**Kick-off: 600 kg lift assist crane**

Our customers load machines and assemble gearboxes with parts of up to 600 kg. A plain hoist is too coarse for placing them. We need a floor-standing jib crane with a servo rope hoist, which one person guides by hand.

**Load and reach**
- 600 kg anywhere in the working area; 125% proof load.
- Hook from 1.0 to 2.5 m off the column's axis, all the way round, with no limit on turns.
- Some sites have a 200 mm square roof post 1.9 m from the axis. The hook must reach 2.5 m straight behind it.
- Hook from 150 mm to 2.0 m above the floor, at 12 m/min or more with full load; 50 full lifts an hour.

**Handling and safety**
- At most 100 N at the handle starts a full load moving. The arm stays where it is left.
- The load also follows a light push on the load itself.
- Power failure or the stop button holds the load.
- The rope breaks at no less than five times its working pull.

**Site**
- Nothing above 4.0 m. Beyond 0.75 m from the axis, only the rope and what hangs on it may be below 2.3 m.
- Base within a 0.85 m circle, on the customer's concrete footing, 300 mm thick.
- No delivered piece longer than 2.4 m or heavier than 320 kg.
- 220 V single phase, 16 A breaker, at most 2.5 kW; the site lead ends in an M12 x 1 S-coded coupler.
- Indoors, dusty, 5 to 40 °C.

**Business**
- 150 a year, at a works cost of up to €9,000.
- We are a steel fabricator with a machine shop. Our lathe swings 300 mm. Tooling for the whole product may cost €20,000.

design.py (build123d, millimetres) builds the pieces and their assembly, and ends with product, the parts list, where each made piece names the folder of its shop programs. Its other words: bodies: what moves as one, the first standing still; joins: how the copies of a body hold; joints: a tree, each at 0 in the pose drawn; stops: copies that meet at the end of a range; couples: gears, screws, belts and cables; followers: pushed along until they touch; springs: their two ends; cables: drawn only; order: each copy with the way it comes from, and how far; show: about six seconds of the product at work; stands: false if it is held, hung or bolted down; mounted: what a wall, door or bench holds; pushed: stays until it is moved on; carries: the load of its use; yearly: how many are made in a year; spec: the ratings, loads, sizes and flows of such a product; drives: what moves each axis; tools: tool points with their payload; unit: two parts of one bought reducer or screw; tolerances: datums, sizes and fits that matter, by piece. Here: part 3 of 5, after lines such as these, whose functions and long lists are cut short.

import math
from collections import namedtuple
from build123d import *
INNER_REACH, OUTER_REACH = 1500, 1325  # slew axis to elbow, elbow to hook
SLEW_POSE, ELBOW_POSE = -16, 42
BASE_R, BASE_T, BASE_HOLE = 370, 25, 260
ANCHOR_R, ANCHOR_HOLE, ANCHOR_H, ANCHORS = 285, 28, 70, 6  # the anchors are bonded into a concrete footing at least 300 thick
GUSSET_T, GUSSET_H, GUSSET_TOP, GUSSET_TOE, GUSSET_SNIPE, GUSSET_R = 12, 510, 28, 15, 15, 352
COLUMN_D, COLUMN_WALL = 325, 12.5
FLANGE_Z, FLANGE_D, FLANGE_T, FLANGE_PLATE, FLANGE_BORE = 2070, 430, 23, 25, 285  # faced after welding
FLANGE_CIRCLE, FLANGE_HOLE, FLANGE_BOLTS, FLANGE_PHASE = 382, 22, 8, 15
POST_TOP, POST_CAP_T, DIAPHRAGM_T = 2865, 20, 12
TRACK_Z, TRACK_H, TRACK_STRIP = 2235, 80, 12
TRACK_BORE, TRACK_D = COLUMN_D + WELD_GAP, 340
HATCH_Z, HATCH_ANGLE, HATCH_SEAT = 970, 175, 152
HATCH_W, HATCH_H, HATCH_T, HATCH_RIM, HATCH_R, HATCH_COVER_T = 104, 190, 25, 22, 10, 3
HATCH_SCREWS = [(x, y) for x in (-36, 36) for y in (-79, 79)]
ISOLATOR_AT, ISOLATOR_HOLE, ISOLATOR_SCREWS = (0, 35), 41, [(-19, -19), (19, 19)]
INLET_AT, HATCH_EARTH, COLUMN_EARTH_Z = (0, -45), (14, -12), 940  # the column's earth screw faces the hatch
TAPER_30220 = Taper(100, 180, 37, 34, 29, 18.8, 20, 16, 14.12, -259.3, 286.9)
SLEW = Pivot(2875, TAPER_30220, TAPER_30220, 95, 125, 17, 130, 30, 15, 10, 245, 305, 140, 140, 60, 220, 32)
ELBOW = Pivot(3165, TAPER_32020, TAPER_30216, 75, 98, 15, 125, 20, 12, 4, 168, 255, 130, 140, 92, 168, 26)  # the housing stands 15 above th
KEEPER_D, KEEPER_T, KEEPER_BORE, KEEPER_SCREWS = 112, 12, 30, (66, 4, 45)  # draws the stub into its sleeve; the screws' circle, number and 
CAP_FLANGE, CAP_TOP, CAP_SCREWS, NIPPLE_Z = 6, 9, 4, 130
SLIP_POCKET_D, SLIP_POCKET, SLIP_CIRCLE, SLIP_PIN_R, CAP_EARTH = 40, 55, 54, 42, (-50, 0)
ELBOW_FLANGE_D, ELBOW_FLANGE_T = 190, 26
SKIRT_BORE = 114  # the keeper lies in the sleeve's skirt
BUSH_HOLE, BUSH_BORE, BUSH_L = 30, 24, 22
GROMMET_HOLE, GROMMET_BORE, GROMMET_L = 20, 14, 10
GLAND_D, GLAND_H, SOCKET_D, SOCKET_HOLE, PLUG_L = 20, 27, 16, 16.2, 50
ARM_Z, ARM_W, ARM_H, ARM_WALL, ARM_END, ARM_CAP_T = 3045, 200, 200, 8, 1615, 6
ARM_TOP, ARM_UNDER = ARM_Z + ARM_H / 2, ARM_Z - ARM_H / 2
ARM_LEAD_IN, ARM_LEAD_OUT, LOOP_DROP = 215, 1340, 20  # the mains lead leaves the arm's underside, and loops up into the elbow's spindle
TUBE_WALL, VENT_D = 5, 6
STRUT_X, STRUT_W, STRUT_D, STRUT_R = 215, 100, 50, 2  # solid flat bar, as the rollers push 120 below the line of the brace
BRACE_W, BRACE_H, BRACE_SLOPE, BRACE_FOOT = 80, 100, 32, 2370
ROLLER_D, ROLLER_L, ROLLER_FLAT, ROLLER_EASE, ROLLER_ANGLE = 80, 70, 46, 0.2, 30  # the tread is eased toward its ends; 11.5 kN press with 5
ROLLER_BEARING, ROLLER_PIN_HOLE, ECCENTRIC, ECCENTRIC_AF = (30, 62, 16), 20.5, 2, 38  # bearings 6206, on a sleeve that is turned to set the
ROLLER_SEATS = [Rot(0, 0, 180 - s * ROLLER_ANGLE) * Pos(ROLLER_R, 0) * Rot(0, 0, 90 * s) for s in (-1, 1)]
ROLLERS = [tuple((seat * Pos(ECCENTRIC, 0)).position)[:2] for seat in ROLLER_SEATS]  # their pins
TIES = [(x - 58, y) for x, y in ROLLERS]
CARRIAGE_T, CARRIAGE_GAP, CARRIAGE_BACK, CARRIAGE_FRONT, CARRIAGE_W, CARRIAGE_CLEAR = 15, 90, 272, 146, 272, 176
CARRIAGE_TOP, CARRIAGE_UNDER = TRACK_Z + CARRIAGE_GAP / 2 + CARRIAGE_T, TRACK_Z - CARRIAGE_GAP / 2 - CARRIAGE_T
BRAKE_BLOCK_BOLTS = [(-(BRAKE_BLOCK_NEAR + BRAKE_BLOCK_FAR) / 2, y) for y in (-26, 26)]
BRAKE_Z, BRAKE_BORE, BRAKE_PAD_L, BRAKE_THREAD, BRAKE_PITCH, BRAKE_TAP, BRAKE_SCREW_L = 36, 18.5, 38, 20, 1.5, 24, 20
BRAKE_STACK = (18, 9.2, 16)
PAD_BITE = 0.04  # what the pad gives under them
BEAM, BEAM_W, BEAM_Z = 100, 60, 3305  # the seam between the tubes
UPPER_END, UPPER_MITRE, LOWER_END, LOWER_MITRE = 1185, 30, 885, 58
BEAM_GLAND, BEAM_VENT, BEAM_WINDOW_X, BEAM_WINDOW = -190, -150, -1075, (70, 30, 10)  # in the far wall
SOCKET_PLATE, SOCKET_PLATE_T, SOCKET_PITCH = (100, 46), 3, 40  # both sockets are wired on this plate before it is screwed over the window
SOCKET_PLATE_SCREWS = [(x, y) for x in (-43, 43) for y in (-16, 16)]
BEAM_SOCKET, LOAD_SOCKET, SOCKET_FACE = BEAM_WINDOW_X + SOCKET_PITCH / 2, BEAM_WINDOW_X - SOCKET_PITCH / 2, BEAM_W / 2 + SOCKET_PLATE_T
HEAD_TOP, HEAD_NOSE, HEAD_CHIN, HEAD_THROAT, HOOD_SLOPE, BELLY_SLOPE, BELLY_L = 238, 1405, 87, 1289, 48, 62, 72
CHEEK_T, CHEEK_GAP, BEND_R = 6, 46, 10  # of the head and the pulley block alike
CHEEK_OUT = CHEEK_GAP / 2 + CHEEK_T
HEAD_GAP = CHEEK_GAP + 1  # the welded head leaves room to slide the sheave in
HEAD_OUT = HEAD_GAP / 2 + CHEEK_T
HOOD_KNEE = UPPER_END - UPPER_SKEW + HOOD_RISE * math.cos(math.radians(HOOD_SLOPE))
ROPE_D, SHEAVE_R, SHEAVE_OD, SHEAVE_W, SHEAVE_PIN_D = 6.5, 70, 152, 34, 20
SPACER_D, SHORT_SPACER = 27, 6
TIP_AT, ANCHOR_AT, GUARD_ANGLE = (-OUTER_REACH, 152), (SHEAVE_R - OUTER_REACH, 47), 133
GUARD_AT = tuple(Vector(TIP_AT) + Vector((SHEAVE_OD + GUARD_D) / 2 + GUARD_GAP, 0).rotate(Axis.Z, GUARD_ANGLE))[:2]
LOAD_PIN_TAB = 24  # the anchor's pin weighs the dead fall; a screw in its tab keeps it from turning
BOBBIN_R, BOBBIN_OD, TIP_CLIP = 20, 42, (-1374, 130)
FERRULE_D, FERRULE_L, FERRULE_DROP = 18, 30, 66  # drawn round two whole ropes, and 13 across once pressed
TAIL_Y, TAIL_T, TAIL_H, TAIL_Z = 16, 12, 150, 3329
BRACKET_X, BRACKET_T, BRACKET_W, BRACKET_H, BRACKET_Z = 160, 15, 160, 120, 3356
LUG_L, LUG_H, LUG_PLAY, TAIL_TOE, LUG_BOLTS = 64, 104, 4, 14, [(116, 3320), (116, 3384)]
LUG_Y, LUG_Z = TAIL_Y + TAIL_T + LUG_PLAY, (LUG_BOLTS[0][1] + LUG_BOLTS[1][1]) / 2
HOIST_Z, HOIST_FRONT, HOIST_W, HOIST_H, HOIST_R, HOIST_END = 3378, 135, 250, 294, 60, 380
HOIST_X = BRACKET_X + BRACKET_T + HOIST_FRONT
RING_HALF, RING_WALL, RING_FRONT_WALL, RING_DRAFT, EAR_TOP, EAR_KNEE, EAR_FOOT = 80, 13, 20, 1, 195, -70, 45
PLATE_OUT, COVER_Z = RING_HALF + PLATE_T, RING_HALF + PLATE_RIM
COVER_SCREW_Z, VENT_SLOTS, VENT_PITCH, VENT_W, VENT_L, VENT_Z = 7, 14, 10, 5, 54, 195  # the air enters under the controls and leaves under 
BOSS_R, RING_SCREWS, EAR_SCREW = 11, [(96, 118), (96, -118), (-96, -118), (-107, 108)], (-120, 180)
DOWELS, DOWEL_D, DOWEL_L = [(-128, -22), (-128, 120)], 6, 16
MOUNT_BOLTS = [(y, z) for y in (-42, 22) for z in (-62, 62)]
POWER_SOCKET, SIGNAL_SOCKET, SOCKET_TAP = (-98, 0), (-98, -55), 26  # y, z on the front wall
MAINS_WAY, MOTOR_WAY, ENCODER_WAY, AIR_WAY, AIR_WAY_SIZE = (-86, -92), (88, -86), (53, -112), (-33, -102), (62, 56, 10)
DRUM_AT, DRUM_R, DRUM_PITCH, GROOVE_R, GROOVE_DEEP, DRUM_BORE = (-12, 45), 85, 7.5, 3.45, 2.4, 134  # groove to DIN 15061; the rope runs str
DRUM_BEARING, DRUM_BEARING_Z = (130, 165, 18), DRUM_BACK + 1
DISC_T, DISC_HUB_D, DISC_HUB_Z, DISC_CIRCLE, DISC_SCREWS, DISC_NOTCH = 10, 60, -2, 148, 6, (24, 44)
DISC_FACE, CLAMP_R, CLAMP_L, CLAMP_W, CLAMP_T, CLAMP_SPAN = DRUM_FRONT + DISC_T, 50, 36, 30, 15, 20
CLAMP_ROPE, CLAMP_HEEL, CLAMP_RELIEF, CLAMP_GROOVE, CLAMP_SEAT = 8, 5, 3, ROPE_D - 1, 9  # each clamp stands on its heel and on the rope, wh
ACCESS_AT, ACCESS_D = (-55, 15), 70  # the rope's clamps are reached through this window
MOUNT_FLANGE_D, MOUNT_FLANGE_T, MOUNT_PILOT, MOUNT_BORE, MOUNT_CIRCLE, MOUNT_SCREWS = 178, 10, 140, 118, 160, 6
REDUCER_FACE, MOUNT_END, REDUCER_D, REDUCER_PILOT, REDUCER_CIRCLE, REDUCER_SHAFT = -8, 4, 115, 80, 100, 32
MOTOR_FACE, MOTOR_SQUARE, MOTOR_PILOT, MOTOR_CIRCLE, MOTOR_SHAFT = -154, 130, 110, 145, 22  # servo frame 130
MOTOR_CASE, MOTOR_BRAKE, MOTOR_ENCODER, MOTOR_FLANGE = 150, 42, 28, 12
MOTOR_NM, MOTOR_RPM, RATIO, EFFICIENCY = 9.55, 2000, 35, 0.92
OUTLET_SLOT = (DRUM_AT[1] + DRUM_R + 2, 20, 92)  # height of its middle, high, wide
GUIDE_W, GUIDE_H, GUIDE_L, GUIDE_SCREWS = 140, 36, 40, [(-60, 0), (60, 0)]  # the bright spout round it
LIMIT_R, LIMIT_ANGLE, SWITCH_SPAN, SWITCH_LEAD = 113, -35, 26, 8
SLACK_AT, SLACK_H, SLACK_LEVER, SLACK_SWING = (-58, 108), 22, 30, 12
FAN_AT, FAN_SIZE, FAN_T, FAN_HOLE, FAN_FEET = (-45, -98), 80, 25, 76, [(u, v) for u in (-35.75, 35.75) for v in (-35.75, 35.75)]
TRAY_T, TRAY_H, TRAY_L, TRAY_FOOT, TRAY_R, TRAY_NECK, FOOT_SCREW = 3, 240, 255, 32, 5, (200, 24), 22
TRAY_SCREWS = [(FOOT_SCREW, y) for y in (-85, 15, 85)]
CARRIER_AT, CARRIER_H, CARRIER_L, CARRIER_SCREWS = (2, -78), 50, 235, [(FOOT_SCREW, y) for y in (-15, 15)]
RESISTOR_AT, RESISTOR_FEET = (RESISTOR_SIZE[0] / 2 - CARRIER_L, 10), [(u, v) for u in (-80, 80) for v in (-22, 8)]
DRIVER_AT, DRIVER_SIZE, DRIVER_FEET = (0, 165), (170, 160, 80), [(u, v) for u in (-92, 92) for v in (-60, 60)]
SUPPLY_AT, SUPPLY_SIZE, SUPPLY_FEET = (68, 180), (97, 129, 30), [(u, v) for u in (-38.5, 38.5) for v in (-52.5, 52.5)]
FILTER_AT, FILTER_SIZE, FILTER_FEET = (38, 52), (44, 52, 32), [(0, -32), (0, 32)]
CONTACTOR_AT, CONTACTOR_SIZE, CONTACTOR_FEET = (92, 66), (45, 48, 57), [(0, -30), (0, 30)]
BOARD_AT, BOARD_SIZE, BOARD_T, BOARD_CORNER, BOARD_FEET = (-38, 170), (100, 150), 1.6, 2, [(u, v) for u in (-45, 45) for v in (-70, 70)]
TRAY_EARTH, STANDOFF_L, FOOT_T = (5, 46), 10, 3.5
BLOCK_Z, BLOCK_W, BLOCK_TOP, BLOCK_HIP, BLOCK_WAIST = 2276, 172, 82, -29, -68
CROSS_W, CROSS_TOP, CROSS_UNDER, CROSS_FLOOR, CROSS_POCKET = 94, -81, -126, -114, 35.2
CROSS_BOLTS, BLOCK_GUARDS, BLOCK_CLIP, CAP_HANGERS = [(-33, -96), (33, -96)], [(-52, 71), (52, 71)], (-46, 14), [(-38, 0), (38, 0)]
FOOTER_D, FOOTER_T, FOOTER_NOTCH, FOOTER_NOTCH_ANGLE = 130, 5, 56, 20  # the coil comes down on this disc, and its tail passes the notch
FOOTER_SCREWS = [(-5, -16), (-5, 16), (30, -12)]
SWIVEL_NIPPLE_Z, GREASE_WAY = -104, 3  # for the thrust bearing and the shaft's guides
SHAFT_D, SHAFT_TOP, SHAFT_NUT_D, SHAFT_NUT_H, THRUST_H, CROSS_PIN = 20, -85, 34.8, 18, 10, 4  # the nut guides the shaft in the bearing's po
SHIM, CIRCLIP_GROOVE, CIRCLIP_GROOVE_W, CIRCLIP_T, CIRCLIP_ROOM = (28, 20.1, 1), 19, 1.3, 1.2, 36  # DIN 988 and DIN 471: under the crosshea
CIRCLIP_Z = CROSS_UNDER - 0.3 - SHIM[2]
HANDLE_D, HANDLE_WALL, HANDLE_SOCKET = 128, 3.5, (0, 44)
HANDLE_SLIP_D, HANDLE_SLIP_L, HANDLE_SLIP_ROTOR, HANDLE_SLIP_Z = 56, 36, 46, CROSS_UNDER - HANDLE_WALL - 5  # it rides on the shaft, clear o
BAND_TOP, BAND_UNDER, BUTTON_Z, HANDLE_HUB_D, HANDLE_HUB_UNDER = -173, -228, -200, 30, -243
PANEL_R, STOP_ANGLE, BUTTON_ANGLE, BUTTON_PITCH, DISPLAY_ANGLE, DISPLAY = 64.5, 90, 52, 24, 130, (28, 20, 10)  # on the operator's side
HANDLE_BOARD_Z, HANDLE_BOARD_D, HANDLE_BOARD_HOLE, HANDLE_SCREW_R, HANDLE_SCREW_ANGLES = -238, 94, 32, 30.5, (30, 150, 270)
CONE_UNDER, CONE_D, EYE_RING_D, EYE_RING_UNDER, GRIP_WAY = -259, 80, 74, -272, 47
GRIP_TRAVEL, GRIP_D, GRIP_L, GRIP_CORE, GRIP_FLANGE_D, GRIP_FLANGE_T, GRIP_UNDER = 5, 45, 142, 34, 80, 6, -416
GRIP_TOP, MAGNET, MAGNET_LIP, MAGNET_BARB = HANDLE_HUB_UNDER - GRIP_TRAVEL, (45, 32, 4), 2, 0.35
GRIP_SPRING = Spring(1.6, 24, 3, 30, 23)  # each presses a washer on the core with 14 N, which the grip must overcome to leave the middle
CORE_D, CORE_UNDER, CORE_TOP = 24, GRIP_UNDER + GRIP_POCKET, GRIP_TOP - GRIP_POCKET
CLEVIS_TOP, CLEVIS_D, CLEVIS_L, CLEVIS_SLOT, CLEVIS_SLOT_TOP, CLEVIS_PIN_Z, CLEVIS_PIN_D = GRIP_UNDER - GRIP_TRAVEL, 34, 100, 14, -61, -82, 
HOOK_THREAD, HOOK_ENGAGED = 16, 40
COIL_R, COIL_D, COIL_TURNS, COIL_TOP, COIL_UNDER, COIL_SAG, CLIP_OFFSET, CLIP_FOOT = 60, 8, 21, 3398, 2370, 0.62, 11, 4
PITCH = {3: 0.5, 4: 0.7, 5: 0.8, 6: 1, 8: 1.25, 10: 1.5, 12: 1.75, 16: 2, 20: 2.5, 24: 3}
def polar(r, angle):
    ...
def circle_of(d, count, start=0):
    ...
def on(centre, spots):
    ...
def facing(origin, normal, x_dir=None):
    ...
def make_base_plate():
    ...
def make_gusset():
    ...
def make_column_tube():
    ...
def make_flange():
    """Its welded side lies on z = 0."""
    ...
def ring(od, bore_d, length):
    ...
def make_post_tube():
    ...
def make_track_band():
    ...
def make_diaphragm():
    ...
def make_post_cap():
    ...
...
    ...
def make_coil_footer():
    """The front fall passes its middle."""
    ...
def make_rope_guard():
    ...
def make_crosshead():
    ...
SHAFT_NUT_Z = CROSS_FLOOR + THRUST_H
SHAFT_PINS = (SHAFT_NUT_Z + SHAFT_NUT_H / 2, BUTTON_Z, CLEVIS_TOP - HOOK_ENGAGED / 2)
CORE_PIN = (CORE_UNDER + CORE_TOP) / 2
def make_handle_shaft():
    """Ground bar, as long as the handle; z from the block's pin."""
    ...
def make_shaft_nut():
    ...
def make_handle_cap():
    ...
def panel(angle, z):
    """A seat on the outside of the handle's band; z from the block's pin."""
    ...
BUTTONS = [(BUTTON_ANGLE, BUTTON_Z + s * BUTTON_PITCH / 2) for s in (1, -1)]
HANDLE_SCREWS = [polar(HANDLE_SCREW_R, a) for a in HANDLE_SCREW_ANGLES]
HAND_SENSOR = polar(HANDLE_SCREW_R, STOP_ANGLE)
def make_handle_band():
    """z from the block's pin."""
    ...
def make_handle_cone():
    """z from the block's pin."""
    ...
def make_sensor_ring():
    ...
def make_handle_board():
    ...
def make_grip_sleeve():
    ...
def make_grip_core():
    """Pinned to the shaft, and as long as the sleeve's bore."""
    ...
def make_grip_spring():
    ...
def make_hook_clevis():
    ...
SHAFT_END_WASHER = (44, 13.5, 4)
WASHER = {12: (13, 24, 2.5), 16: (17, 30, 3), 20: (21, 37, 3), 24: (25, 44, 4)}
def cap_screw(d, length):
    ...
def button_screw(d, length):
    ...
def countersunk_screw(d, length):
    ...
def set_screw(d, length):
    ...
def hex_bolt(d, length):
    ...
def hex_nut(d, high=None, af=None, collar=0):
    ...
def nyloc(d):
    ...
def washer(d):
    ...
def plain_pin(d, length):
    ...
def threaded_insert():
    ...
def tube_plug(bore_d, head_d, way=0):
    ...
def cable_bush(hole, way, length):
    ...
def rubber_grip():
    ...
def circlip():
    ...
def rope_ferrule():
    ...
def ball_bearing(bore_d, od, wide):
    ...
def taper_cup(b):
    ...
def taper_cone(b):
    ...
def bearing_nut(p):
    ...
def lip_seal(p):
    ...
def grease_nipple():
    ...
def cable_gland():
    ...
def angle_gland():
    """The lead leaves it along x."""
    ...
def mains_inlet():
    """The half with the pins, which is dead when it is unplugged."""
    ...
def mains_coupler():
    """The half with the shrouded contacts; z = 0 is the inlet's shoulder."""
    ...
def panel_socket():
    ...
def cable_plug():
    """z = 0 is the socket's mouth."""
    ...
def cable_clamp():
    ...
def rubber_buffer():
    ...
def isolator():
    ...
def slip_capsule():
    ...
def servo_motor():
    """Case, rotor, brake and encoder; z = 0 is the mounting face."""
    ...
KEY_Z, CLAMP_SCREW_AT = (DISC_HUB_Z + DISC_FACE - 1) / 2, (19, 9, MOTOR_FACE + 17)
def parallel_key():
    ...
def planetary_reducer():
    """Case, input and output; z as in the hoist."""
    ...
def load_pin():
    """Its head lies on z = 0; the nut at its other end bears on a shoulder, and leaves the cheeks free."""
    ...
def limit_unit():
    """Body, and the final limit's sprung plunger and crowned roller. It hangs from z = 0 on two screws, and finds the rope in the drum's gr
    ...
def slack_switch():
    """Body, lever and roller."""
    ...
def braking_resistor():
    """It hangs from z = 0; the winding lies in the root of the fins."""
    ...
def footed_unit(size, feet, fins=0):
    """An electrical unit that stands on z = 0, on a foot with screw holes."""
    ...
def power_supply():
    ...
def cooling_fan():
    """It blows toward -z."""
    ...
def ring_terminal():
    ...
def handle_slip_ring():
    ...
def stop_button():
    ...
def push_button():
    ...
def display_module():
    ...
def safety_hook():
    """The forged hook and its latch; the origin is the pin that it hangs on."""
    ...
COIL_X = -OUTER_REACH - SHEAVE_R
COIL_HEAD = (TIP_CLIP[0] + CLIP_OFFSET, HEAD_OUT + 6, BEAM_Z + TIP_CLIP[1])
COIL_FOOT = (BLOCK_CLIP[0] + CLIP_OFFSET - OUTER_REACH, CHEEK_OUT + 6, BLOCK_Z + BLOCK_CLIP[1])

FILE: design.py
COIL_TAIL, COIL_DROP = 10, polar(COIL_R + 4, 36)  # where the last turn drops behind the block


def coiled_cable():
    """It hangs open at the top and close at the bottom; the origin is on the front fall, level with its lower clamp."""
    origin, steps = Vector(COIL_X, 0, COIL_FOOT[2]), 8 * COIL_TURNS
    head, foot, start = Vector(COIL_HEAD) - origin, Vector(COIL_FOOT) - origin, 42
    turns = [Vector(*polar(COIL_R, start + 45 * k), COIL_TOP - origin.Z - (COIL_TOP - COIL_UNDER) * (k / steps) * (1 + COIL_SAG * (1 - k / steps))) for k in range(1, steps)]
    tail, down = Vector(0, 0, COIL_TAIL), Vector(0, 0, -1)
    spiral = Edge.make_spline([head - tail, *turns, (*COIL_DROP, BLOCK_TOP - BLOCK_CLIP[1] - 2), foot + tail], [down, down], scale=False)
    path = Wire([Edge.make_line(head + tail, head - tail), *[spiral.trim(k / COIL_TURNS, (k + 1) / COIL_TURNS) for k in range(COIL_TURNS)], Edge.make_line(foot + tail, foot - tail)])
    with BuildPart() as coil:
        sweep(Plane(head + tail, z_dir=down) * Face(Wire.make_circle(COIL_D / 2)), path)
    return coil.part


# ---------------------------------------------------------------- places
FLOOR, FLIP = Location(), Rot(180, 0, 0)
HATCH = Rot(0, 0, HATCH_ANGLE) * facing((HATCH_SEAT, 0, HATCH_Z), (1, 0, 0), (0, 1, 0))
HATCH_FACE = HATCH * Pos(0, 0, HATCH_T + HATCH_COVER_T)
ARM = Rot(0, 0, SLEW_POSE)
KNEE = ARM * Pos(-INNER_REACH, 0, ARM_TOP)
OUT = ARM * Pos(-INNER_REACH, 0, 0) * Rot(0, 0, ELBOW_POSE)
KING, KING_HUB = Pos(0, 0, SLEW.z), ARM * Pos(0, 0, SLEW.z)

SPINDLE, SPINDLE_HUB = ARM * Pos(-INNER_REACH, 0, ELBOW.z), OUT * Pos(0, 0, ELBOW.z)
TRACKS = [ARM * Pos(0, 0, TRACK_Z) * seat for seat in ROLLER_SEATS]
UPRIGHT = Rot(90, 0, 0)  # x along the arm, y up, z across it
HEAD = OUT * Pos(0, 0, BEAM_Z) * UPRIGHT
TIP, ANCHOR = HEAD * Pos(*TIP_AT), HEAD * Pos(*ANCHOR_AT)
HOIST = OUT * Pos(HOIST_X, 0, HOIST_Z) * UPRIGHT
DRUM, OUTLET = HOIST * Pos(*DRUM_AT), HOIST * front_wall(OUTLET_SLOT[0], 0)
FAN = HOIST * Pos(*FAN_AT, -PLATE_OUT - FAN_T)
CARRIER = HOIST * facing((*CARRIER_AT, -PLATE_OUT), (1, 0, 0), (0, 0, 1))
TRAY = HOIST * facing((0, 0, PLATE_OUT), (1, 0, 0), (0, 0, -1))
COVERS = [HOIST * Rot(0, turn, 0) * Pos(0, 0, COVER_Z) for turn in (0, 180)]
HANDLE = OUT * Pos(-OUTER_REACH, 0, BLOCK_Z)
BLOCK, FOOTER = HANDLE * UPRIGHT, HANDLE * Pos(-SHEAVE_R, 0, BLOCK_TOP)
HOOK = HANDLE * Pos(0, 0, CLEVIS_TOP + CLEVIS_PIN_Z)
BRAKES = [KNEE * facing((ELBOW_FLANGE_D / 2 - PAD_BITE, 0, BRAKE_Z), (1, 0, 0)), ARM * facing((PAD_BITE - TRACK_D / 2, 0, TRACK_Z), (-1, 0, 0))]
KEEPERS = [frame * Pos(0, 0, -p.sleeve_l) * FLIP for frame, p in ((KING_HUB, SLEW), (SPINDLE, ELBOW))]
LOAD_PIN = ANCHOR * FLIP * Pos(0, 0, HEAD_OUT)
LUG_SEATS = [OUT * facing((x, s * (LUG_Y + TAIL_T), z), (0, s, 0)) for s in (-1, 1) for x, z in LUG_BOLTS]
PLATE_BUSHES = [HOIST * facing((*spot, s * PLATE_OUT), (0, 0, -s)) for s, spots in ((-1, [MOTOR_WAY, ENCODER_WAY]), (1, [MOTOR_WAY, ENCODER_WAY, MAINS_WAY])) for spot in spots]
CLIPS = [frame * Pos(*spot, -out) * FLIP for frame, spot, out in ((HEAD, TIP_CLIP, HEAD_OUT), (BLOCK, BLOCK_CLIP, CHEEK_OUT))]
GLANDS = [KING_HUB * Pos(0, 0, SLEW.top + SLEW.cap_h), ARM * Pos(-ARM_LEAD_IN, 0, ARM_TOP), OUT * facing((BEAM_GLAND, BEAM_W / 2, BEAM_Z + BEAM / 2), (0, 1, 0))]
POWER_SOCKETS = [HATCH_FACE * Pos(*INLET_AT), HOIST * front_wall(*POWER_SOCKET)]
TIP_PLATE = OUT * facing((BEAM_WINDOW_X, SOCKET_FACE, BEAM_Z + BEAM / 2), (0, 1, 0), (1, 0, 0))
SIGNAL_SOCKETS = [HOIST * front_wall(*SIGNAL_SOCKET), HANDLE * Pos(*HANDLE_SOCKET, CROSS_UNDER), TIP_PLATE * Pos(SOCKET_PITCH / 2, 0)]
LOAD_SEAT = TIP_PLATE * Pos(-SOCKET_PITCH / 2, 0)
SOCKET_WALLS = [(POWER_SOCKETS[0], HATCH_COVER_T), (SIGNAL_SOCKETS[1], HANDLE_WALL), (SIGNAL_SOCKETS[2], SOCKET_PLATE_T), (LOAD_SEAT, SOCKET_PLATE_T)]
LIMITS, SLACK = HOIST * Pos(*LIMIT_AT, -RING_HALF) * Rot(0, 0, LIMIT_ANGLE - 90) * FLIP, HOIST * Pos(*SLACK_AT, PLATE_OUT)
BOARD_RISE = STANDOFF_L - TRAY_T


def tray_rear(at, rise=0):
    return TRAY * facing((-at[1], at[0], TRAY_T + rise), (0, 0, 1), (0, 1, 0))


def tray_front(at, rise=0):
    return TRAY * facing((-at[1], at[0], -rise), (0, 0, -1), (0, -1, 0))


def bearing_places(frame, p):
    low, high = cup_shoulders(p)
    return [frame * Pos(0, 0, low) * FLIP, frame * Pos(0, 0, high)]


def both_ends(frame, half):
    """Places at the two ends of a hub, each facing inward."""
    return [frame * Pos(0, 0, -half), frame * Pos(0, 0, half) * FLIP]


ROLLER_BEARINGS = [place for frame in TRACKS for place in both_ends(frame, ROLLER_L / 2)]
ROPE_BEARINGS = [*both_ends(TIP, SHEAVE_W / 2), *both_ends(BLOCK, SHEAVE_W / 2)]
SHEAVE_PINS = [(TIP, HEAD_OUT), (BLOCK, CHEEK_OUT)]
GUARDS = [(HEAD * Pos(*GUARD_AT), HEAD_OUT), *[(BLOCK * Pos(x, y), CHEEK_OUT) for x, y in BLOCK_GUARDS]]
FLANGE_SPOTS = circle_of(FLANGE_CIRCLE, FLANGE_BOLTS, FLANGE_PHASE)
ANCHOR_SPOTS = circle_of(2 * ANCHOR_R, ANCHORS)
BRACKET_SEATS = [HOIST * front_wall(*spot) * Pos(0, 0, BRACKET_T) for spot in MOUNT_BOLTS]
EARTH_SEATS = [HATCH * Pos(*HATCH_EARTH, HATCH_T) * Rot(0, 180, 0) * Rot(0, 0, 180), tray_front(TRAY_EARTH),
               Rot(0, 0, HATCH_ANGLE) * facing((COLUMN_WALL + 0.06 - COLUMN_D / 2, 0, COLUMN_EARTH_Z), (1, 0, 0), (0, 1, 0)),
               KING_HUB * facing((*CAP_EARTH, SLEW.top + SLEW.cap_h - CAP_TOP), (0, 0, -1), (0, 1, 0))]

if __name__ == "__main__":
    gusset, flange, diaphragm, carriage_plate, cheek, web = make_gusset(), make_flange(), make_diaphragm(), make_carriage_plate(), make_head_cheek(), make_tail_web()
    track_roller, eccentric, roller_collar, roller_spacer, tie_spacer = make_track_roller(), make_eccentric_sleeve(), make_roller_collar(), make_roller_spacer(), make_tie_spacer()
    sheave, short_spacer, holder, cover, rope_clamp = make_sheave(), make_short_spacer(), make_rope_holder(), make_hoist_cover(), make_rope_clamp()
    block_cheek, rope_guard, sheave_pin, grip_spring = make_block_cheek(), make_rope_guard(), make_sheave_pin(), make_grip_spring()
    keeper, lug, lug_shim, friction_pad, bush = make_keeper_plate(), make_bracket_lug(), make_lug_shim(), make_friction_pad(), cable_bush(BUSH_HOLE, BUSH_BORE, BUSH_L)
    slew_cup, slew_cone = taper_cup(TAPER_30220), taper_cone(TAPER_30220)
    roller_rings, rope_rings, drum_rings = ball_bearing(*ROLLER_BEARING), ball_bearing(20, 47, 14), ball_bearing(*DRUM_BEARING)
    motor, reducer, fan, switch, capsule, swivel_rings = servo_motor(), planetary_reducer(), cooling_fan(), isolator(), slip_capsule(), handle_slip_ring()
    stop, hook, gland, socket, plug, limits, slack = stop_button(), safety_hook(), cable_gland(), panel_socket(), cable_plug(), limit_unit(), slack_switch()
    assembly = Compound(children=[
        Pos() * make_base_plate(),  # Base plate-1
        Pos(0, 0, BASE_T) * Rot(0, 0, HATCH_ANGLE) * make_column_tube(),  # Column tube-1
        *[Rot(0, 0, 30 + 60 * k) * Pos(COLUMN_D / 2, GUSSET_T / 2, BASE_T) * UPRIGHT * gusset for k in range(6)],  # Gusset
        *[Pos(0, 0, FLANGE_Z) * Rot(0, 0, FLANGE_PHASE) * Rot(turn, 0, 0) * Pos(0, 0, -FLANGE_T) * flange for turn in (0, 180)],  # Flange
        *[Pos(x, y, 0) * plain_pin(24, ANCHOR_H) for x, y in ANCHOR_SPOTS],  # Anchor stud
        *[Pos(x, y, BASE_T) * washer(24) for x, y in ANCHOR_SPOTS],  # Anchor washer
        *[Pos(x, y, BASE_T + WASHER[24][2]) * hex_nut(24) for x, y in ANCHOR_SPOTS],  # Anchor nut
        *[Pos(x, y, FLANGE_Z - FLANGE_T) * FLIP * hex_bolt(20, 80) for x, y in FLANGE_SPOTS],  # Flange bolt
        *[Pos(x, y, FLANGE_Z + FLANGE_T) * washer(20) for x, y in FLANGE_SPOTS],  # Flange washer
        *[Pos(x, y, FLANGE_Z + FLANGE_T + WASHER[20][2]) * hex_nut(20) for x, y in FLANGE_SPOTS],  # Flange nut
        HATCH * make_hatch_frame(),  # Hatch frame-1
        HATCH * Pos(0, 0, HATCH_T) * make_hatch_cover(),  # Hatch cover-1
        *[HATCH_FACE * Pos(x, y) * button_screw(5, 10) for x, y in HATCH_SCREWS],  # Hatch screw
        HATCH_FACE * Pos(*ISOLATOR_AT) * switch[0],  # Isolator-1
        HATCH_FACE * Pos(*ISOLATOR_AT) * switch[1],  # Isolator knob-1
        *[HATCH_FACE * Pos(x, y, 5) * button_screw(4, 10) for x, y in on(ISOLATOR_AT, ISOLATOR_SCREWS)],  # Isolator screw
        *[place * mains_inlet() for place in POWER_SOCKETS],  # Mains socket
        *[place * socket for place in SIGNAL_SOCKETS],  # Signal socket
        *[place * Pos(0, 0, -wall) * FLIP * hex_nut(SOCKET_D, 2.8, 19) for place, wall in SOCKET_WALLS],  # Socket nut
        POWER_SOCKETS[1] * Pos(0, 0, 4) * mains_coupler(),  # Mains plug-1
        *[place * Pos(0, 0, 4) * plug for place in SIGNAL_SOCKETS],  # Signal plug
        TIP_PLATE * Pos(0, 0, -SOCKET_PLATE_T) * make_socket_plate(),  # Socket plate-1
        *[TIP_PLATE * Pos(x, y) * button_screw(4, 10) for x, y in SOCKET_PLATE_SCREWS],  # Socket plate screw
        LOAD_SEAT * socket,  # Load socket-1
        LOAD_SEAT * Pos(0, 0, 4) * plug,  # Load plug-1
        *[place * ring_terminal() for place in EARTH_SEATS],  # Earth terminal
        *[place * Pos(0, 0, 0.8) * button_screw(4, 6) for place in EARTH_SEATS],  # Earth screw
        Pos(0, 0, FLANGE_Z + FLANGE_T) * make_post_tube(),  # Post tube-1
        Pos(0, 0, TRACK_Z - TRACK_H / 2) * make_track_band(),  # Track band-1
        *[Pos(0, 0, z) * diaphragm for z in (SLEW.z - SLEW.sleeve_l - SLEW.skirt + 15, TRACK_Z - DIAPHRAGM_T / 2)],  # Diaphragm
        Pos(0, 0, POST_TOP - POST_CAP_T) * make_post_cap(),  # Post cap-1
        KING * make_king_sleeve(),  # King sleeve-1
        KING_HUB * make_king_pin(),  # King pin-1
        KING * Pos(0, 0, upper_seat(SLEW)) * bearing_nut(SLEW),  # King pin nut-1
        *[place * keeper for place in KEEPERS],  # Keeper plate
        *[place * Pos(x, y, KEEPER_T) * cap_screw(10, 30) for place in KEEPERS for x, y in circle_of(*KEEPER_SCREWS)],  # Keeper screw
        *[place * slew_cone for place in bearing_places(KING, SLEW)],  # Slew bearing cone
        *[place * slew_cup for place in bearing_places(KING_HUB, SLEW)],  # Slew bearing cup
        KING * Pos(0, 0, SLEW.gap) * lip_seal(SLEW),  # Slew seal-1
        KING_HUB * make_slew_hub(),  # Slew hub-1
        KING_HUB * Pos(0, 0, SLEW.top) * make_slew_cap(),  # Slew cap-1
        *[frame * Pos(x, y, p.top + CAP_FLANGE) * cap_screw(5, 16) for frame, p in ((KING_HUB, SLEW), (SPINDLE_HUB, ELBOW)) for x, y in cap_circle(p)],  # Pivot cap screw
        *[frame * facing((0, p.hub_d / 2, NIPPLE_Z), (0, 1, 0)) * grease_nipple() for frame, p in ((KING_HUB, SLEW), (SPINDLE_HUB, ELBOW))],  # Grease nipple
        BLOCK * Pos(0, SWIVEL_NIPPLE_Z, CHEEK_OUT) * grease_nipple(),  # Grease nipple-3
        KING_HUB * Pos(0, 0, SLEW.top) * capsule[0],  # Slew slip ring stator-1
        KING_HUB * Pos(0, 0, SLEW.top) * capsule[1],  # Slew slip ring rotor-1
        *[KING_HUB * Pos(x, y, SLEW.top + 3) * cap_screw(4, 10) for x, y in circle_of(SLIP_CIRCLE, 3, 60)],  # Slip ring screw
        KING_HUB * Pos(SLIP_PIN_R, 0, SLEW.top + SLEW.cap_h) * cap_screw(4, 25),  # Slip ring drive screw-1
        *[place * gland for place in GLANDS],  # Cable gland
        SPINDLE_HUB * Pos(0, 0, ELBOW.top + ELBOW.cap_h) * angle_gland(),  # Angle gland-1
        ARM * Pos(0, 0, ARM_Z) * make_inner_arm(),  # Inner arm-1
        ARM * facing((-ARM_END, 0, ARM_Z), (-1, 0, 0), (0, -1, 0)) * make_arm_end_plate(),  # Arm end plate-1
        ARM * Pos(-STRUT_X - STRUT_D / 2, 0, BRACE_FOOT) * Rot(0, BRACE_SLOPE, 0) * make_brace(),  # Brace-1
        ARM * Pos(-STRUT_X, 0, CARRIAGE_TOP) * Rot(0, -90, 0) * make_strut(),  # Strut-1
        *[ARM * Pos(0, 0, z) * carriage_plate for z in (CARRIAGE_TOP - CARRIAGE_T, CARRIAGE_UNDER)],  # Carriage plate
        *[place * track_roller for place in TRACKS],  # Track roller
        *[place * roller_rings[0] for place in ROLLER_BEARINGS],  # Roller bearing inner ring
        *[place * roller_rings[1] for place in ROLLER_BEARINGS],  # Roller bearing outer ring
        *[place * Pos(0, 0, ROLLER_BEARING[2] - ROLLER_L / 2) * roller_spacer for place in TRACKS],  # Roller spacer
        *[place * Pos(0, 0, ROLLER_L / 2) * roller_collar for place in TRACKS],  # Roller collar
        *[place * Pos(0, 0, -CARRIAGE_GAP / 2) * eccentric for place in TRACKS],  # Eccentric sleeve
        *[ARM * Pos(x, y, CARRIAGE_UNDER) * FLIP * hex_bolt(20, 150) for x, y in ROLLERS],  # Roller pin
        *[ARM * Pos(x, y, CARRIAGE_TOP) * washer(20) for x, y in ROLLERS],  # Roller pin washer
        *[ARM * Pos(x, y, CARRIAGE_TOP + 3) * hex_nut(20) for x, y in ROLLERS],  # Roller pin nut
        *[ARM * Pos(x, y, CARRIAGE_UNDER + CARRIAGE_T) * tie_spacer for x, y in TIES],  # Tie spacer
        *[ARM * Pos(x, y, CARRIAGE_UNDER) * FLIP * hex_bolt(16, 140) for x, y in TIES],  # Tie bolt
        *[ARM * Pos(x, y, CARRIAGE_TOP) * hex_nut(16) for x, y in TIES],  # Tie nut
        ARM * Pos(0, 0, CARRIAGE_UNDER + CARRIAGE_T) * make_brake_block(),  # Brake block-1
        *[ARM * Pos(x, y, CARRIAGE_UNDER) * FLIP * hex_bolt(16, 40) for x, y in BRAKE_BLOCK_BOLTS],  # Carriage bolt
        SPINDLE * make_elbow_sleeve(),  # Elbow sleeve-1
        SPINDLE * Pos(0, 0, -ELBOW.sleeve_l - ELBOW.skirt) * tube_plug(SKIRT_BORE, ELBOW.sleeve_d - 6, GROMMET_BORE),  # Sleeve plug-1
        ARM * Pos(-ARM_LEAD_OUT, 0, ARM_UNDER) * cable_bush(GROMMET_HOLE, GROMMET_BORE, GROMMET_L),  # Arm grommet-1
        *[place * bush for place in PLATE_BUSHES],  # Cable bush
        KNEE * make_elbow_pad(),  # Elbow pad-1
        SPINDLE * make_elbow_spindle(),  # Elbow spindle-1
        SPINDLE * Pos(0, 0, upper_seat(ELBOW)) * bearing_nut(ELBOW),  # Elbow spindle nut-1
        bearing_places(SPINDLE, ELBOW)[0] * taper_cone(ELBOW.lower),  # Elbow main bearing cone-1
        bearing_places(SPINDLE, ELBOW)[1] * taper_cone(ELBOW.upper),  # Elbow bearing cone-1
        bearing_places(SPINDLE_HUB, ELBOW)[0] * taper_cup(ELBOW.lower),  # Elbow main bearing cup-1
        bearing_places(SPINDLE_HUB, ELBOW)[1] * taper_cup(ELBOW.upper),  # Elbow bearing cup-1
        SPINDLE * Pos(0, 0, ELBOW.gap) * lip_seal(ELBOW),  # Elbow seal-1
        KNEE * make_stop_block(),  # Stop block-1
        *[KNEE * buffer_seat(side) * rubber_buffer() for side in (1, -1)],  # Rubber buffer
        *[place * friction_pad for place in BRAKES],  # Friction pad
        *[place * Pos(0, 0, BRAKE_PAD_L) * ring(*BRAKE_STACK) for place in BRAKES],  # Friction spring
        *[place * Pos(0, 0, BRAKE_PAD_L + BRAKE_STACK[2] + BRAKE_SCREW_L) * set_screw(BRAKE_THREAD, BRAKE_SCREW_L) for place in BRAKES],  # Friction screw
        SPINDLE_HUB * make_elbow_housing(),  # Elbow housing-1
        SPINDLE_HUB * Pos(0, 0, ELBOW.top) * make_elbow_cap(),  # Elbow cap-1
        OUT * Pos(0, 0, BEAM_Z + BEAM / 2) * make_upper_beam(),  # Upper beam-1
        OUT * Pos(0, 0, BEAM_Z - BEAM / 2) * make_lower_beam(),  # Lower beam-1
        OUT * Pos(-LOWER_END, 0, BEAM_Z - BEAM / 2) * Rot(0, 90 - LOWER_MITRE, 0) * Pos(2, 0, -TUBE_WALL) * make_toe_plate(),  # Toe plate-1
        *[HEAD * Pos(0, 0, z) * cheek for z in (HEAD_GAP / 2, -HEAD_OUT)],  # Head cheek
        OUT * Pos(-HOOD_KNEE, 0, BEAM_Z + HEAD_TOP) * FLIP * make_head_hood(),  # Head hood-1
        OUT * Pos(-HEAD_THROAT, 0, BEAM_Z) * Rot(0, 0, 180) * make_head_belly(),  # Head belly-1
        *[OUT * Pos(0, y, TAIL_Z) * UPRIGHT * web for y in (-TAIL_Y, TAIL_Y + TAIL_T)],  # Tail web
        OUT * facing((BRACKET_X, 0, BRACKET_Z), (1, 0, 0), (0, 1, 0)) * make_hoist_bracket(),  # Hoist bracket-1
        *[OUT * Pos(BRACKET_X - LUG_L / 2, y, LUG_Z) * UPRIGHT * lug for y in (-LUG_Y, LUG_Y + TAIL_T)],  # Bracket lug
        *[OUT * Pos(LUG_BOLTS[0][0], y, LUG_Z) * UPRIGHT * lug_shim for y in (LUG_PLAY - LUG_Y, LUG_Y)],  # Lug shim
        *[place * washer(12) for place in LUG_SEATS],  # Lug washer
        *[place * Pos(0, 0, WASHER[12][2]) * hex_bolt(12, 35) for place in LUG_SEATS],  # Lug bolt
        *[place * sheave for place in (TIP, BLOCK)],  # Sheave
        *[place * rope_rings[0] for place in ROPE_BEARINGS],  # Sheave bearing inner ring
        *[place * rope_rings[1] for place in ROPE_BEARINGS],  # Sheave bearing outer ring
        *[place * short_spacer for frame in (TIP, BLOCK) for place in (frame * Pos(0, 0, -SHORT_SPACER / 2), *both_ends(frame, CHEEK_GAP / 2))],  # Short spacer
        *[frame * Pos(0, 0, out) * sheave_pin for frame, out in SHEAVE_PINS],  # Sheave pin
        *[frame * FLIP * Pos(0, 0, out) * washer(16) for frame, out in SHEAVE_PINS],  # Sheave pin washer
        *[frame * FLIP * Pos(0, 0, out + WASHER[16][2]) * nyloc(16) for frame, out in SHEAVE_PINS],  # Sheave pin nut
        ANCHOR * make_anchor_bobbin(),  # Anchor bobbin-1
        LOAD_PIN * load_pin(),  # Load pin-1
        LOAD_PIN * Pos(LOAD_PIN_TAB, 0, 4) * cap_screw(5, 10),  # Load pin screw-1
        ANCHOR * Pos(0, 0, HEAD_OUT + 0.2) * nyloc(16),  # Anchor bolt nut-1
        OUT * Pos(ANCHOR_AT[0] - ROPE_D / 2, 0, BEAM_Z + ANCHOR_AT[1] - FERRULE_DROP) * rope_ferrule(),  # Rope ferrule-1
        *[place * Pos(0, 0, -CHEEK_GAP / 2) * rope_guard for place, _ in GUARDS],  # Rope guard
        *[place * Pos(0, 0, out) * hex_bolt(6, 70) for place, out in GUARDS],  # Guard bolt
        *[place * FLIP * Pos(0, 0, out) * nyloc(6) for place, out in GUARDS],  # Guard nut
        *[place * cable_clamp() for place in CLIPS],  # Cable clamp
        *[place * Pos(0, 0, CLIP_FOOT) * button_screw(4, 10) for place in CLIPS],  # Cable clamp screw
        OUT * Pos(COIL_X, 0, COIL_FOOT[2]) * coiled_cable(),  # Coiled cable-1
        HOIST * make_hoist_housing(),  # Hoist housing-1
        OUTLET * make_outlet_guide(),  # Outlet guide-1
        *[OUTLET * Pos(x, y, GUIDE_L) * cap_screw(5, 50) for x, y in GUIDE_SCREWS],  # Guide screw
        *[place * washer(12) for place in BRACKET_SEATS],  # Hoist bolt washer
        *[place * Pos(0, 0, WASHER[12][2]) * hex_bolt(12, 35) for place in BRACKET_SEATS],  # Hoist bolt
        HOIST * Pos(0, 0, -RING_HALF) * make_motor_plate(),  # Motor plate-1
        HOIST * Pos(0, 0, RING_HALF) * make_control_plate(),  # Control plate-1
        HOIST * Pos(*ACCESS_AT, PLATE_OUT) * FLIP * tube_plug(ACCESS_D, ACCESS_D + 6),  # Access plug-1
        *[HOIST * facing((x, y, s * COVER_Z), (0, 0, -s)) * plain_pin(DOWEL_D, DOWEL_L) for s in (-1, 1) for x, y in DOWELS],  # Dowel
        *[HOIST * facing((x, y, s * PLATE_OUT), (0, 0, s)) * cap_screw(8, 35) for s in (-1, 1) for x, y in RING_SCREWS],  # Plate screw
        *[HOIST * facing((*EAR_SCREW, s * COVER_Z), (0, 0, s)) * cap_screw(8, 20) for s in (-1, 1)],  # Ear screw
        DRUM * make_reducer_mount(),  # Reducer mount-1
        *[DRUM * Pos(x, y, -PLATE_OUT - MOUNT_FLANGE_T) * FLIP * cap_screw(8, 25) for x, y in circle_of(MOUNT_CIRCLE, MOUNT_SCREWS)],  # Mount screw
        DRUM * reducer[0],  # Reducer case-1
        DRUM * reducer[1],  # Reducer input-1
        DRUM * reducer[2],  # Reducer output-1
        DRUM * facing(CLAMP_SCREW_AT, (0, 1, 0)) * cap_screw(6, 20),  # Reducer clamp screw-1
        *[DRUM * Pos(x, y, MOUNT_END) * cap_screw(10, 25) for x, y in circle_of(REDUCER_CIRCLE, 4, 45)],  # Reducer screw
        DRUM * Pos(0, 0, MOTOR_FACE) * motor[0],  # Motor stator-1
        DRUM * Pos(0, 0, MOTOR_FACE) * motor[1],  # Motor rotor-1
        DRUM * Pos(0, 0, MOTOR_FACE) * motor[2],  # Motor brake-1
        DRUM * Pos(0, 0, MOTOR_FACE) * motor[3],  # Motor encoder-1
        *[DRUM * Pos(x, y, MOTOR_FACE - MOTOR_FLANGE) * FLIP * cap_screw(8, 25) for x, y in circle_of(MOTOR_CIRCLE, 4, 45)],  # Motor screw
        DRUM * Pos(0, 0, DRUM_BEARING_Z) * drum_rings[0],  # Drum bearing inner ring-1
        DRUM * Pos(0, 0, DRUM_BEARING_Z) * drum_rings[1],  # Drum bearing outer ring-1
        DRUM * make_drum(),  # Drum-1
        DRUM * make_drive_disc(),  # Drive disc-1
        *[DRUM * Pos(x, y, DISC_FACE - 6) * cap_screw(6, 20) for x, y in circle_of(DISC_CIRCLE, DISC_SCREWS)],  # Drum screw
        DRUM * Pos(0, 0, KEY_Z) * parallel_key(),  # Key-1
        DRUM * Pos(0, 0, DISC_FACE) * ring(*SHAFT_END_WASHER),  # Shaft end washer-1
        DRUM * Pos(0, 0, DISC_FACE + SHAFT_END_WASHER[2]) * hex_bolt(12, 25),  # Shaft end bolt-1
        *[DRUM * seat * rope_clamp for seat in CLAMP_SEATS],  # Rope clamp
        *[DRUM * Pos(x, y, DISC_FACE + CLAMP_SEAT) * cap_screw(6, 20) for x, y in clamp_screws()],  # Rope clamp screw
        *[HOIST * facing((*spot, s * (PLATE_OUT + TRAY_T)), (0, 0, s)) * cap_screw(5, 12) for s, spots in ((1, TRAY_SCREWS), (-1, on(CARRIER_AT, CARRIER_SCREWS))) for spot in spots],  # Tray screw
        *[HOIST * Pos(x, y) * holder for x, y in HOLDERS],  # Rope holder
        LIMITS * limits[0],  # Limit switch unit-1
        LIMITS * limits[1],  # Final limit plunger-1
        LIMITS * limits[2],  # Final limit roller-1
        SLACK * slack[0],  # Slack rope switch-1
        SLACK * slack[1],  # Slack rope lever-1
        SLACK * slack[2],  # Slack rope roller-1

        *[HOIST * facing((*spot, z), (0, 0, z)) * cap_screw(4, 30) for z, spots in ((-PLATE_OUT, LIMIT_SCREWS), (PLATE_OUT + SLACK_H, switch_holes(SLACK_AT))) for spot in spots],  # Switch screw
        TRAY * make_tray(),  # Tray-1
        tray_rear(DRIVER_AT) * footed_unit(DRIVER_SIZE, DRIVER_FEET, 14),  # Servo driver-1
        tray_front(SUPPLY_AT) * power_supply(),  # Power supply-1
        tray_front(FILTER_AT) * footed_unit(FILTER_SIZE, FILTER_FEET),  # Mains filter-1
        tray_front(CONTACTOR_AT) * footed_unit(CONTACTOR_SIZE, CONTACTOR_FEET),  # Contactor-1
        CARRIER * make_resistor_carrier(),  # Resistor carrier-1
        CARRIER * Pos(*RESISTOR_AT) * braking_resistor(),  # Braking resistor-1
        *[CARRIER * Pos(x, y, TRAY_T) * button_screw(4, 10) for x, y in RESISTOR_SCREWS],  # Resistor screw
        *[tray_rear(spot, FOOT_T) * button_screw(4, 6) for spot in on(DRIVER_AT, DRIVER_FEET)],  # Driver screw
        *[tray_front(spot, FOOT_T) * button_screw(4, 6) for spot in on(FILTER_AT, FILTER_FEET) + on(CONTACTOR_AT, CONTACTOR_FEET)],  # Unit screw
        *[tray_rear(spot) * countersunk_screw(3, 6) for spot in on(SUPPLY_AT, SUPPLY_FEET)],  # Supply screw
        FAN * fan[0],  # Fan frame-1
        FAN * fan[1],  # Fan rotor-1
        *[FAN * Pos(x, y) * FLIP * cap_screw(4, 35) for x, y in FAN_FEET],  # Fan screw
        *[tray_front(spot, -TRAY_T) * ring(4.2, 3, STANDOFF_L) for spot in on(BOARD_AT, BOARD_FEET)],  # Standoff
        tray_front(BOARD_AT, BOARD_RISE) * make_control_board(),  # Control board-1
        *[tray_front(spot, BOARD_RISE + BOARD_T) * cap_screw(3, 6) for spot in on(BOARD_AT, BOARD_FEET)],  # Board screw
        *[place * cover for place in COVERS],  # Hoist cover
        *[place * seat * button_screw(4, 12) for place in COVERS for seat in cover_screw_seats(COVER_SCREW_Z)],  # Cover screw
        *[BLOCK * Pos(0, 0, z) * block_cheek for z in (CHEEK_GAP / 2, -CHEEK_OUT)],  # Block cheek
        BLOCK * make_block_shroud(),  # Block shroud-1
        FOOTER * make_coil_footer(),  # Coil footer-1
        *[FOOTER * Pos(x, y, FOOTER_T) * cap_screw(3, 10) for x, y in FOOTER_SCREWS],  # Footer screw
        HANDLE * Pos(0, 0, CROSS_UNDER) * make_crosshead(),  # Crosshead-1
        *[BLOCK * Pos(x, y, CHEEK_OUT) * hex_bolt(10, 75) for x, y in CROSS_BOLTS],  # Crosshead bolt
        *[BLOCK * Pos(x, y, -CHEEK_OUT) * FLIP * nyloc(10) for x, y in CROSS_BOLTS],  # Crosshead nut
        HANDLE * Pos(0, 0, CROSS_FLOOR) * ring(35, 21, 7),  # Thrust bearing housing washer-1
        HANDLE * Pos(0, 0, CROSS_FLOOR + 7) * ring(34.8, SHAFT_D, THRUST_H - 7),  # Thrust bearing shaft washer-1
        HANDLE * make_handle_shaft(),  # Handle shaft-1
        HANDLE * Pos(0, 0, SHAFT_NUT_Z) * make_shaft_nut(),  # Shaft nut-1
        *[HANDLE * facing((0, -15, z), (0, 1, 0)) * plain_pin(CROSS_PIN, 30) for z in SHAFT_PINS],  # Spring pin
        *[HANDLE * Pos(0, 0, z) * ring(*SHIM) for z in (CORE_TOP, CORE_UNDER - SHIM[2], CIRCLIP_Z)],  # Shim ring
        HANDLE * Pos(0, 0, CIRCLIP_Z) * circlip(),  # Circlip-1
        HANDLE * Pos(0, 0, CORE_UNDER) * make_grip_core(),  # Grip core-1
        HANDLE * facing((0, -11, CORE_PIN), (0, 1, 0)) * plain_pin(CROSS_PIN, 22),  # Core pin-1
        HANDLE * Pos(0, 0, CROSS_UNDER) * make_handle_cap(),  # Handle cap-1
        HANDLE * Pos(0, 0, HANDLE_SLIP_Z) * swivel_rings[0],  # Handle slip ring stator-1
        HANDLE * Pos(0, 0, HANDLE_SLIP_Z) * swivel_rings[1],  # Handle slip ring rotor-1
        HANDLE * facing((0, SHAFT_D / 2 + 8, HANDLE_SLIP_Z + 5 - HANDLE_SLIP_ROTOR), (0, 1, 0)) * set_screw(4, 8),  # Slip ring set screw-1
        *[HANDLE * Pos(x, y, CROSS_UNDER - HANDLE_WALL) * FLIP * button_screw(5, 12) for x, y in CAP_HANGERS],  # Handle cap screw
        HANDLE * make_handle_band(),  # Handle band-1
        HANDLE * panel(STOP_ANGLE, BUTTON_Z) * stop[0],  # Emergency stop body-1
        HANDLE * panel(STOP_ANGLE, BUTTON_Z) * stop[1],  # Emergency stop head-1
        HANDLE * panel(STOP_ANGLE, BUTTON_Z) * Pos(0, 0, -5) * FLIP * hex_nut(16, 2.5, 19),  # Emergency stop nut-1
        *[HANDLE * panel(*spot) * push_button() for spot in BUTTONS],  # Mode button
        *[HANDLE * panel(*spot) * Pos(0, 0, -5) * FLIP * hex_nut(12, 2.5, 15) for spot in BUTTONS],  # Mode button nut
        HANDLE * panel(DISPLAY_ANGLE, BUTTON_Z) * display_module(),  # Display-1
        *[HANDLE * Pos(x, y, HANDLE_BOARD_Z) * FLIP * threaded_insert() for x, y in HANDLE_SCREWS],  # Threaded insert
        *[FOOTER * Pos(x, y) * threaded_insert() for x, y in FOOTER_SCREWS],  # Threaded insert
        HANDLE * Pos(0, 0, HANDLE_BOARD_Z - BOARD_T) * make_handle_board(),  # Handle board-1
        HANDLE * make_handle_cone(),  # Handle cone-1
        HANDLE * Pos(0, 0, EYE_RING_UNDER) * make_sensor_ring(),  # Sensor ring-1
        *[HANDLE * Pos(x, y, EYE_RING_UNDER + 4) * FLIP * cap_screw(3, 35) for x, y in HANDLE_SCREWS],  # Handle screw
        HANDLE * Pos(*HAND_SENSOR, EYE_RING_UNDER) * plain_pin(8, 24),  # Hand sensor-1
        HANDLE * Pos(*HAND_SENSOR, CONE_UNDER + HANDLE_WALL) * hex_nut(8, 4, 13),  # Hand sensor nut-1
        HANDLE * Pos(0, 0, GRIP_UNDER) * make_grip_sleeve(),  # Grip sleeve-1
        HANDLE * Pos(0, 0, GRIP_UNDER + GRIP_FLANGE_T) * rubber_grip(),  # Rubber grip-1
        HANDLE * Pos(0, 0, GRIP_TOP - MAGNET_LIP - MAGNET[2] - 0.1) * ring(*MAGNET),  # Ring magnet-1
        *[HANDLE * Pos(0, 0, z) * grip_spring for z in (HANDLE_HUB_UNDER - GRIP_SPRING.fitted, CLEVIS_TOP)],  # Grip spring
        HANDLE * Pos(0, 0, CLEVIS_TOP) * make_hook_clevis(),  # Hook clevis-1
        HOOK * UPRIGHT * Pos(0, 0, CLEVIS_D / 2) * hex_bolt(12, 55),  # Hook bolt-1
        HOOK * UPRIGHT * Pos(0, 0, -CLEVIS_D / 2) * FLIP * nyloc(12),  # Hook bolt nut-1
        HOOK * hook[0],  # Hook-1
        HOOK * hook[1],  # Hook latch-1
    ])


# ---------------------------------------------------------------- product
def some(name, first, last=None):
    """Copies 1 to first, or first to last."""
    return [f"{name}-{k}" for k in (range(first, last + 1) if last else range(1, first + 1))]


def one(*names):
    return [name if name[-1].isdigit() else f"{name}-1" for name in names]


def point(frame, *at):
    return [round(v, 3) for v in (frame * Pos(*at)).position]


def way(frame, *direction):
    return [round(v, 5) for v in ((frame * Pos(*direction)).position - frame.position).normalized()]


def made(material, finish, *names, **more):
    return {name: {"folder": name.lower().replace(" ", "_"), "material": material, "finish": finish, **more} for name in names}


def standard(size, *names, **more):
    return {name: {"bought": size, **more} for name in names}


def unit(name, material, finish, grams, *threads, **more):
    return {"bought": name, "material": material, "finish": finish, "grams": grams, **({"threads": list(threads)} if threads else {}), **more}


def thread(male, d, start, end, pitch=None):
    start, end = [(0, 0, v) if isinstance(v, (int, float)) else v for v in (start, end)]
    return {"male": male, "d": d, "pitch": pitch or PITCH[d], "from": list(start), "to": list(end)}


def tapped_at(d, spots, start, end):
    return [thread(False, d, (x, y, start), (x, y, end)) for x, y in spots]


S355, C45, CRMO, ALU, POM, LINING = "structural steel S355", "steel C45", "alloy steel 42CrMo4", "aluminium 6061-T6", "acetal (POM)", "phenolic laminate"
YELLOW, BLACK, RED, BEARING = "#f2cb3a paint", "blackened steel", "#a3202e paint", "bearing steel 100Cr6"
MOTOR = f"AC servo motor 130 frame, 220 V 2 kW, {MOTOR_NM} N m at {MOTOR_RPM} rpm, with 24 V brake 16 N m and absolute encoder"
REDUCER = f"planetary reducer size 120, two stages, ratio {RATIO}, 330 N m"
LIMIT_UNIT = "limit switch unit, two inductive sensors and a final limit with sprung roller plunger and positive-opening NC contact, 24 V 3 A"
SLACK_SWITCH = "slack rope switch with sprung lever and ball-bearing roller 14 x 80, 24 V"
SOCKET_THREADS = thread(True, SOCKET_D, 0, -15, 1.5), thread(False, 12, 4, -5, 1)

PIECES = {
    **made(S355, YELLOW, "Base plate", "Column tube", "Gusset", "Flange", "Hatch frame", "Post tube", "Diaphragm", "Post cap", "King sleeve", "Slew hub", "Inner arm", "Arm end plate", "Brace", "Strut",
           "Carriage plate", "Tie spacer", "Elbow sleeve", "Elbow pad", "Elbow housing", "Upper beam", "Lower beam", "Toe plate", "Head cheek", "Head hood", "Head belly", "Tail web", "Hoist bracket", "Bracket lug",
           "Stop block", "Brake block", "Socket plate"),
    **made(S355, "#efe3b0 paint", "Hatch cover"),
    **made(S355, "black paint", "Block cheek"),
    **made(S355, "ground steel", "Track band"),
    **made(CRMO, BLACK, "King pin", "Elbow spindle"),
    **made(CRMO, "zinc steel", "Sheave pin"),
    **made(C45, "zinc steel", "Track roller"),
    **made(CRMO, BLACK, "Handle shaft", threads=[thread(True, SHAFT_D, SHAFT_TOP, SHAFT_NUT_Z - 2, 1.5), thread(True, HOOK_THREAD, CLEVIS_TOP - 4, CLEVIS_TOP - HOOK_ENGAGED)]),
    **made(C45, BLACK, "Shaft nut", threads=[thread(False, SHAFT_D, 0, SHAFT_NUT_H, 1.5)]),
    **made(CRMO, RED, "Hook clevis", threads=[thread(False, HOOK_THREAD, 0, -HOOK_ENGAGED - 3)]),
    **made(C45, BLACK, "Eccentric sleeve", "Roller collar", "Roller spacer", "Sheave", "Short spacer", "Anchor bobbin", "Drive disc", "Rope clamp", "Rope guard", "Crosshead", "Grip core"),
    **made(ALU, "black paint", "Slew cap", "Elbow cap"),
    **made(ALU, "aluminium", "Motor plate", "Control plate", "Reducer mount", "Outlet guide"),
    **made("aluminium 7075-T6", "aluminium", "Drum"),
    **made("aluminium A356", "aluminium", "Hoist housing"),
    **made(S355, "zinc steel", "Tray", "Resistor carrier", "Keeper plate", "Lug shim"),
    **made(LINING, "brown plastic", "Friction pad"),
    **made(POM, "black plastic", "Rope holder", "Sensor ring", "Grip sleeve", "Coil footer"),
    **made("spring steel", "spring steel", "Grip spring"),
    **made("ABS V0", "#262b3c plastic", "Hoist cover"),
    **made("PA12", "#f2c23a plastic", "Handle cap", "Handle cone"),
    **made("PA12", "black plastic", "Handle band", "Block shroud"),
    **made("FR4", "green", "Control board", "Handle board"),
    **standard("ISO4017 M20x80", "Flange bolt", finish=BLACK), **standard("ISO4017 M16x140", "Tie bolt", finish=BLACK), **standard("ISO4017 M16x40", "Carriage bolt", finish=YELLOW),
    **standard("ISO4017 M12x35", "Hoist bolt"), **standard("ISO4017 M12x35", "Lug bolt", finish=YELLOW), **standard("ISO4017 M12x25", "Shaft end bolt"), **standard("ISO4017 M10x75", "Crosshead bolt", finish="zinc steel"),
    **standard("ISO4017 M6x70", "Guard bolt", finish=BLACK),
    **standard("ISO4032 M24", "Anchor nut", finish=BLACK), **standard("ISO4032 M20", "Flange nut", "Roller pin nut", finish=BLACK), **standard("ISO4032 M16", "Tie nut", finish=BLACK),
    **standard("ISO4035 M8x1", "Hand sensor nut"), **standard("ISO7040 M12", "Hook bolt nut", finish=BLACK),
    **standard("ISO7040 M16", "Anchor bolt nut", finish=YELLOW), **standard("ISO7040 M16", "Sheave pin nut"), **standard("ISO7040 M10", "Crosshead nut"), **standard("ISO7040 M6", "Guard nut"),
    **standard("ISO7089 M24", "Anchor washer", finish=BLACK), **standard("ISO7089 M20", "Flange washer", "Roller pin washer", finish=BLACK), **standard("ISO7089 M16", "Sheave pin washer"), **standard("ISO7089 M12", "Hoist bolt washer"),
    **standard("ISO7089 M12", "Lug washer", finish=YELLOW), **standard("ISO4762 M10x30", "Keeper screw"), **standard("ISO4762 M5x10", "Load pin screw"), **standard("ISO4762 M5x50", "Guide screw", finish="zinc steel"),
    **standard("ISO4762 M10x25", "Reducer screw"), **standard("ISO4762 M8x35", "Plate screw"), **standard("ISO4762 M8x25", "Mount screw", "Motor screw"),
    **standard("ISO4762 M8x20", "Ear screw"), **standard("ISO4762 M6x20", "Drum screw", "Reducer clamp screw", "Rope clamp screw"), **standard("ISO4762 M5x16", "Pivot cap screw"), **standard("ISO4762 M5x12", "Tray screw"),
    **standard("ISO4762 M4x30", "Switch screw"), **standard("ISO4762 M4x35", "Fan screw"), **standard("ISO4762 M4x10", "Slip ring screw"), **standard("ISO4762 M3x35", "Handle screw"), **standard("ISO4762 M3x6", "Board screw"),
    **standard("ISO7380 M5x10", "Hatch screw"), **standard("ISO7380 M5x12", "Handle cap screw"), **standard("ISO7380 M4x12", "Cover screw", finish=BLACK),
    **standard("ISO7380 M4x10", "Isolator screw", "Cable clamp screw", "Socket plate screw", "Resistor screw"), **standard("ISO7380 M4x6", "Driver screw", "Unit screw", "Earth screw"), **standard("ISO10642 M3x6", "Supply screw"),
    **standard("ISO4026 M4x8", "Slip ring set screw"), **standard("ISO2338 6x16", "Dowel"), **standard("ISO4762 M4x25", "Slip ring drive screw"),
    **standard("ISO4762 M3x10", "Footer screw"), **standard("STANDOFF M3x10", "Standoff"), **standard("INSERT M3x6", "Threaded insert"),
    **standard("BEARING 6204", "Sheave bearing inner ring", "Sheave bearing outer ring"),
    "Anchor stud": unit("resin anchor stud M24, 8.8; its bonded 210 mm lie in the slab", "steel", BLACK, 250, thread(True, 24, 0, ANCHOR_H)),
    "Hook bolt": unit("hexagon bolt ISO 4014 M12 x 55, 10.9, plain under the hook", "steel", BLACK, 62, thread(True, 12, -25, -55)),
    "Friction screw": unit("flat-point set screw DIN 913, M20 x 1.5 x 20", "steel", BLACK, 42, thread(True, BRAKE_THREAD, 0, -BRAKE_SCREW_L, BRAKE_PITCH)),
    "Friction spring": unit("stack of 18 disc springs DIN 2093 B, 18 x 9.2 x 0.7, in series, 500 N as set", "spring steel", "spring steel", 19),
    "Roller pin": unit("hexagon bolt ISO 4014 M20 x 150, 8.8", "steel", BLACK, 430, thread(True, 20, -98, -150)),
    "Roller bearing inner ring": unit("sealed ball bearing 6206-2RS, 30 x 62 x 16", BEARING, "ground steel", 65),
    "Roller bearing outer ring": unit("sealed ball bearing 6206-2RS, 30 x 62 x 16", BEARING, "ground steel", 135),
    "Shim ring": unit("shim ring 20 x 28 x 1, steel, DIN 988", "steel", "steel", 2.4),
    "Circlip": unit("external circlip 20 x 1.2, DIN 471", "spring steel", BLACK, 1.4, flexible=True),
    "Core pin": unit("spring pin ISO8752 4 x 22", "spring steel", BLACK, 1.5),
    "Shaft end washer": unit("shaft end washer DIN 440, 13.5 x 44 x 4", "steel", "zinc steel", 43),
    "Spring pin": unit("spring pin ISO8752 4 x 30", "spring steel", BLACK, 2),
    "Key": unit("round-ended key 10 x 8 x 56, supplied with the reducer", C45, "steel", 34),
    "Sleeve plug": unit("push-in cap for a bore of 114, ribbed, with a cable hole of 14", "LDPE", "#f2cb3a plastic", 33),
    "Access plug": unit("push-in cap for a bore of 70, ribbed", "LDPE", "black plastic", 16),
    "Cable bush": unit("rubber grommet for a 30 mm hole, bore 24, 22 long", "rubber", "black rubber", 8),
    "Arm grommet": unit("rubber grommet for a 20 mm hole, bore 14, 10 long", "rubber", "black rubber", 3),
    "Rope ferrule": unit("pressed rope ferrule EN 13411-3, size 6.5", "aluminium", "aluminium", 12),
    "Slew bearing cup": unit("taper roller bearing 30220, 100 x 180 x 37", BEARING, "ground steel", 1204),
    "Slew bearing cone": unit("taper roller bearing 30220, 100 x 180 x 37", BEARING, "ground steel", 2446),
    "Elbow main bearing cup": unit("taper roller bearing 32020X, 100 x 150 x 32", BEARING, "ground steel", 480),
    "Elbow main bearing cone": unit("taper roller bearing 32020X, 100 x 150 x 32", BEARING, "ground steel", 1420),
    "Elbow bearing cup": unit("taper roller bearing 30216, 80 x 140 x 28.25", BEARING, "ground steel", 528),
    "Elbow bearing cone": unit("taper roller bearing 30216, 80 x 140 x 28.25", BEARING, "ground steel", 1072),
    "Drum bearing inner ring": unit("sealed ball bearing 6826-2RS, 130 x 165 x 18", BEARING, "ground steel", 330),
    "Drum bearing outer ring": unit("sealed ball bearing 6826-2RS, 130 x 165 x 18", BEARING, "ground steel", 610),
    "Thrust bearing housing washer": unit("axial ball bearing with cage, 20 x 35 x 10, 29 kN static", BEARING, "ground steel", 24),
    "Thrust bearing shaft washer": unit("axial ball bearing with cage, 20 x 35 x 10, 29 kN static", BEARING, "ground steel", 15),
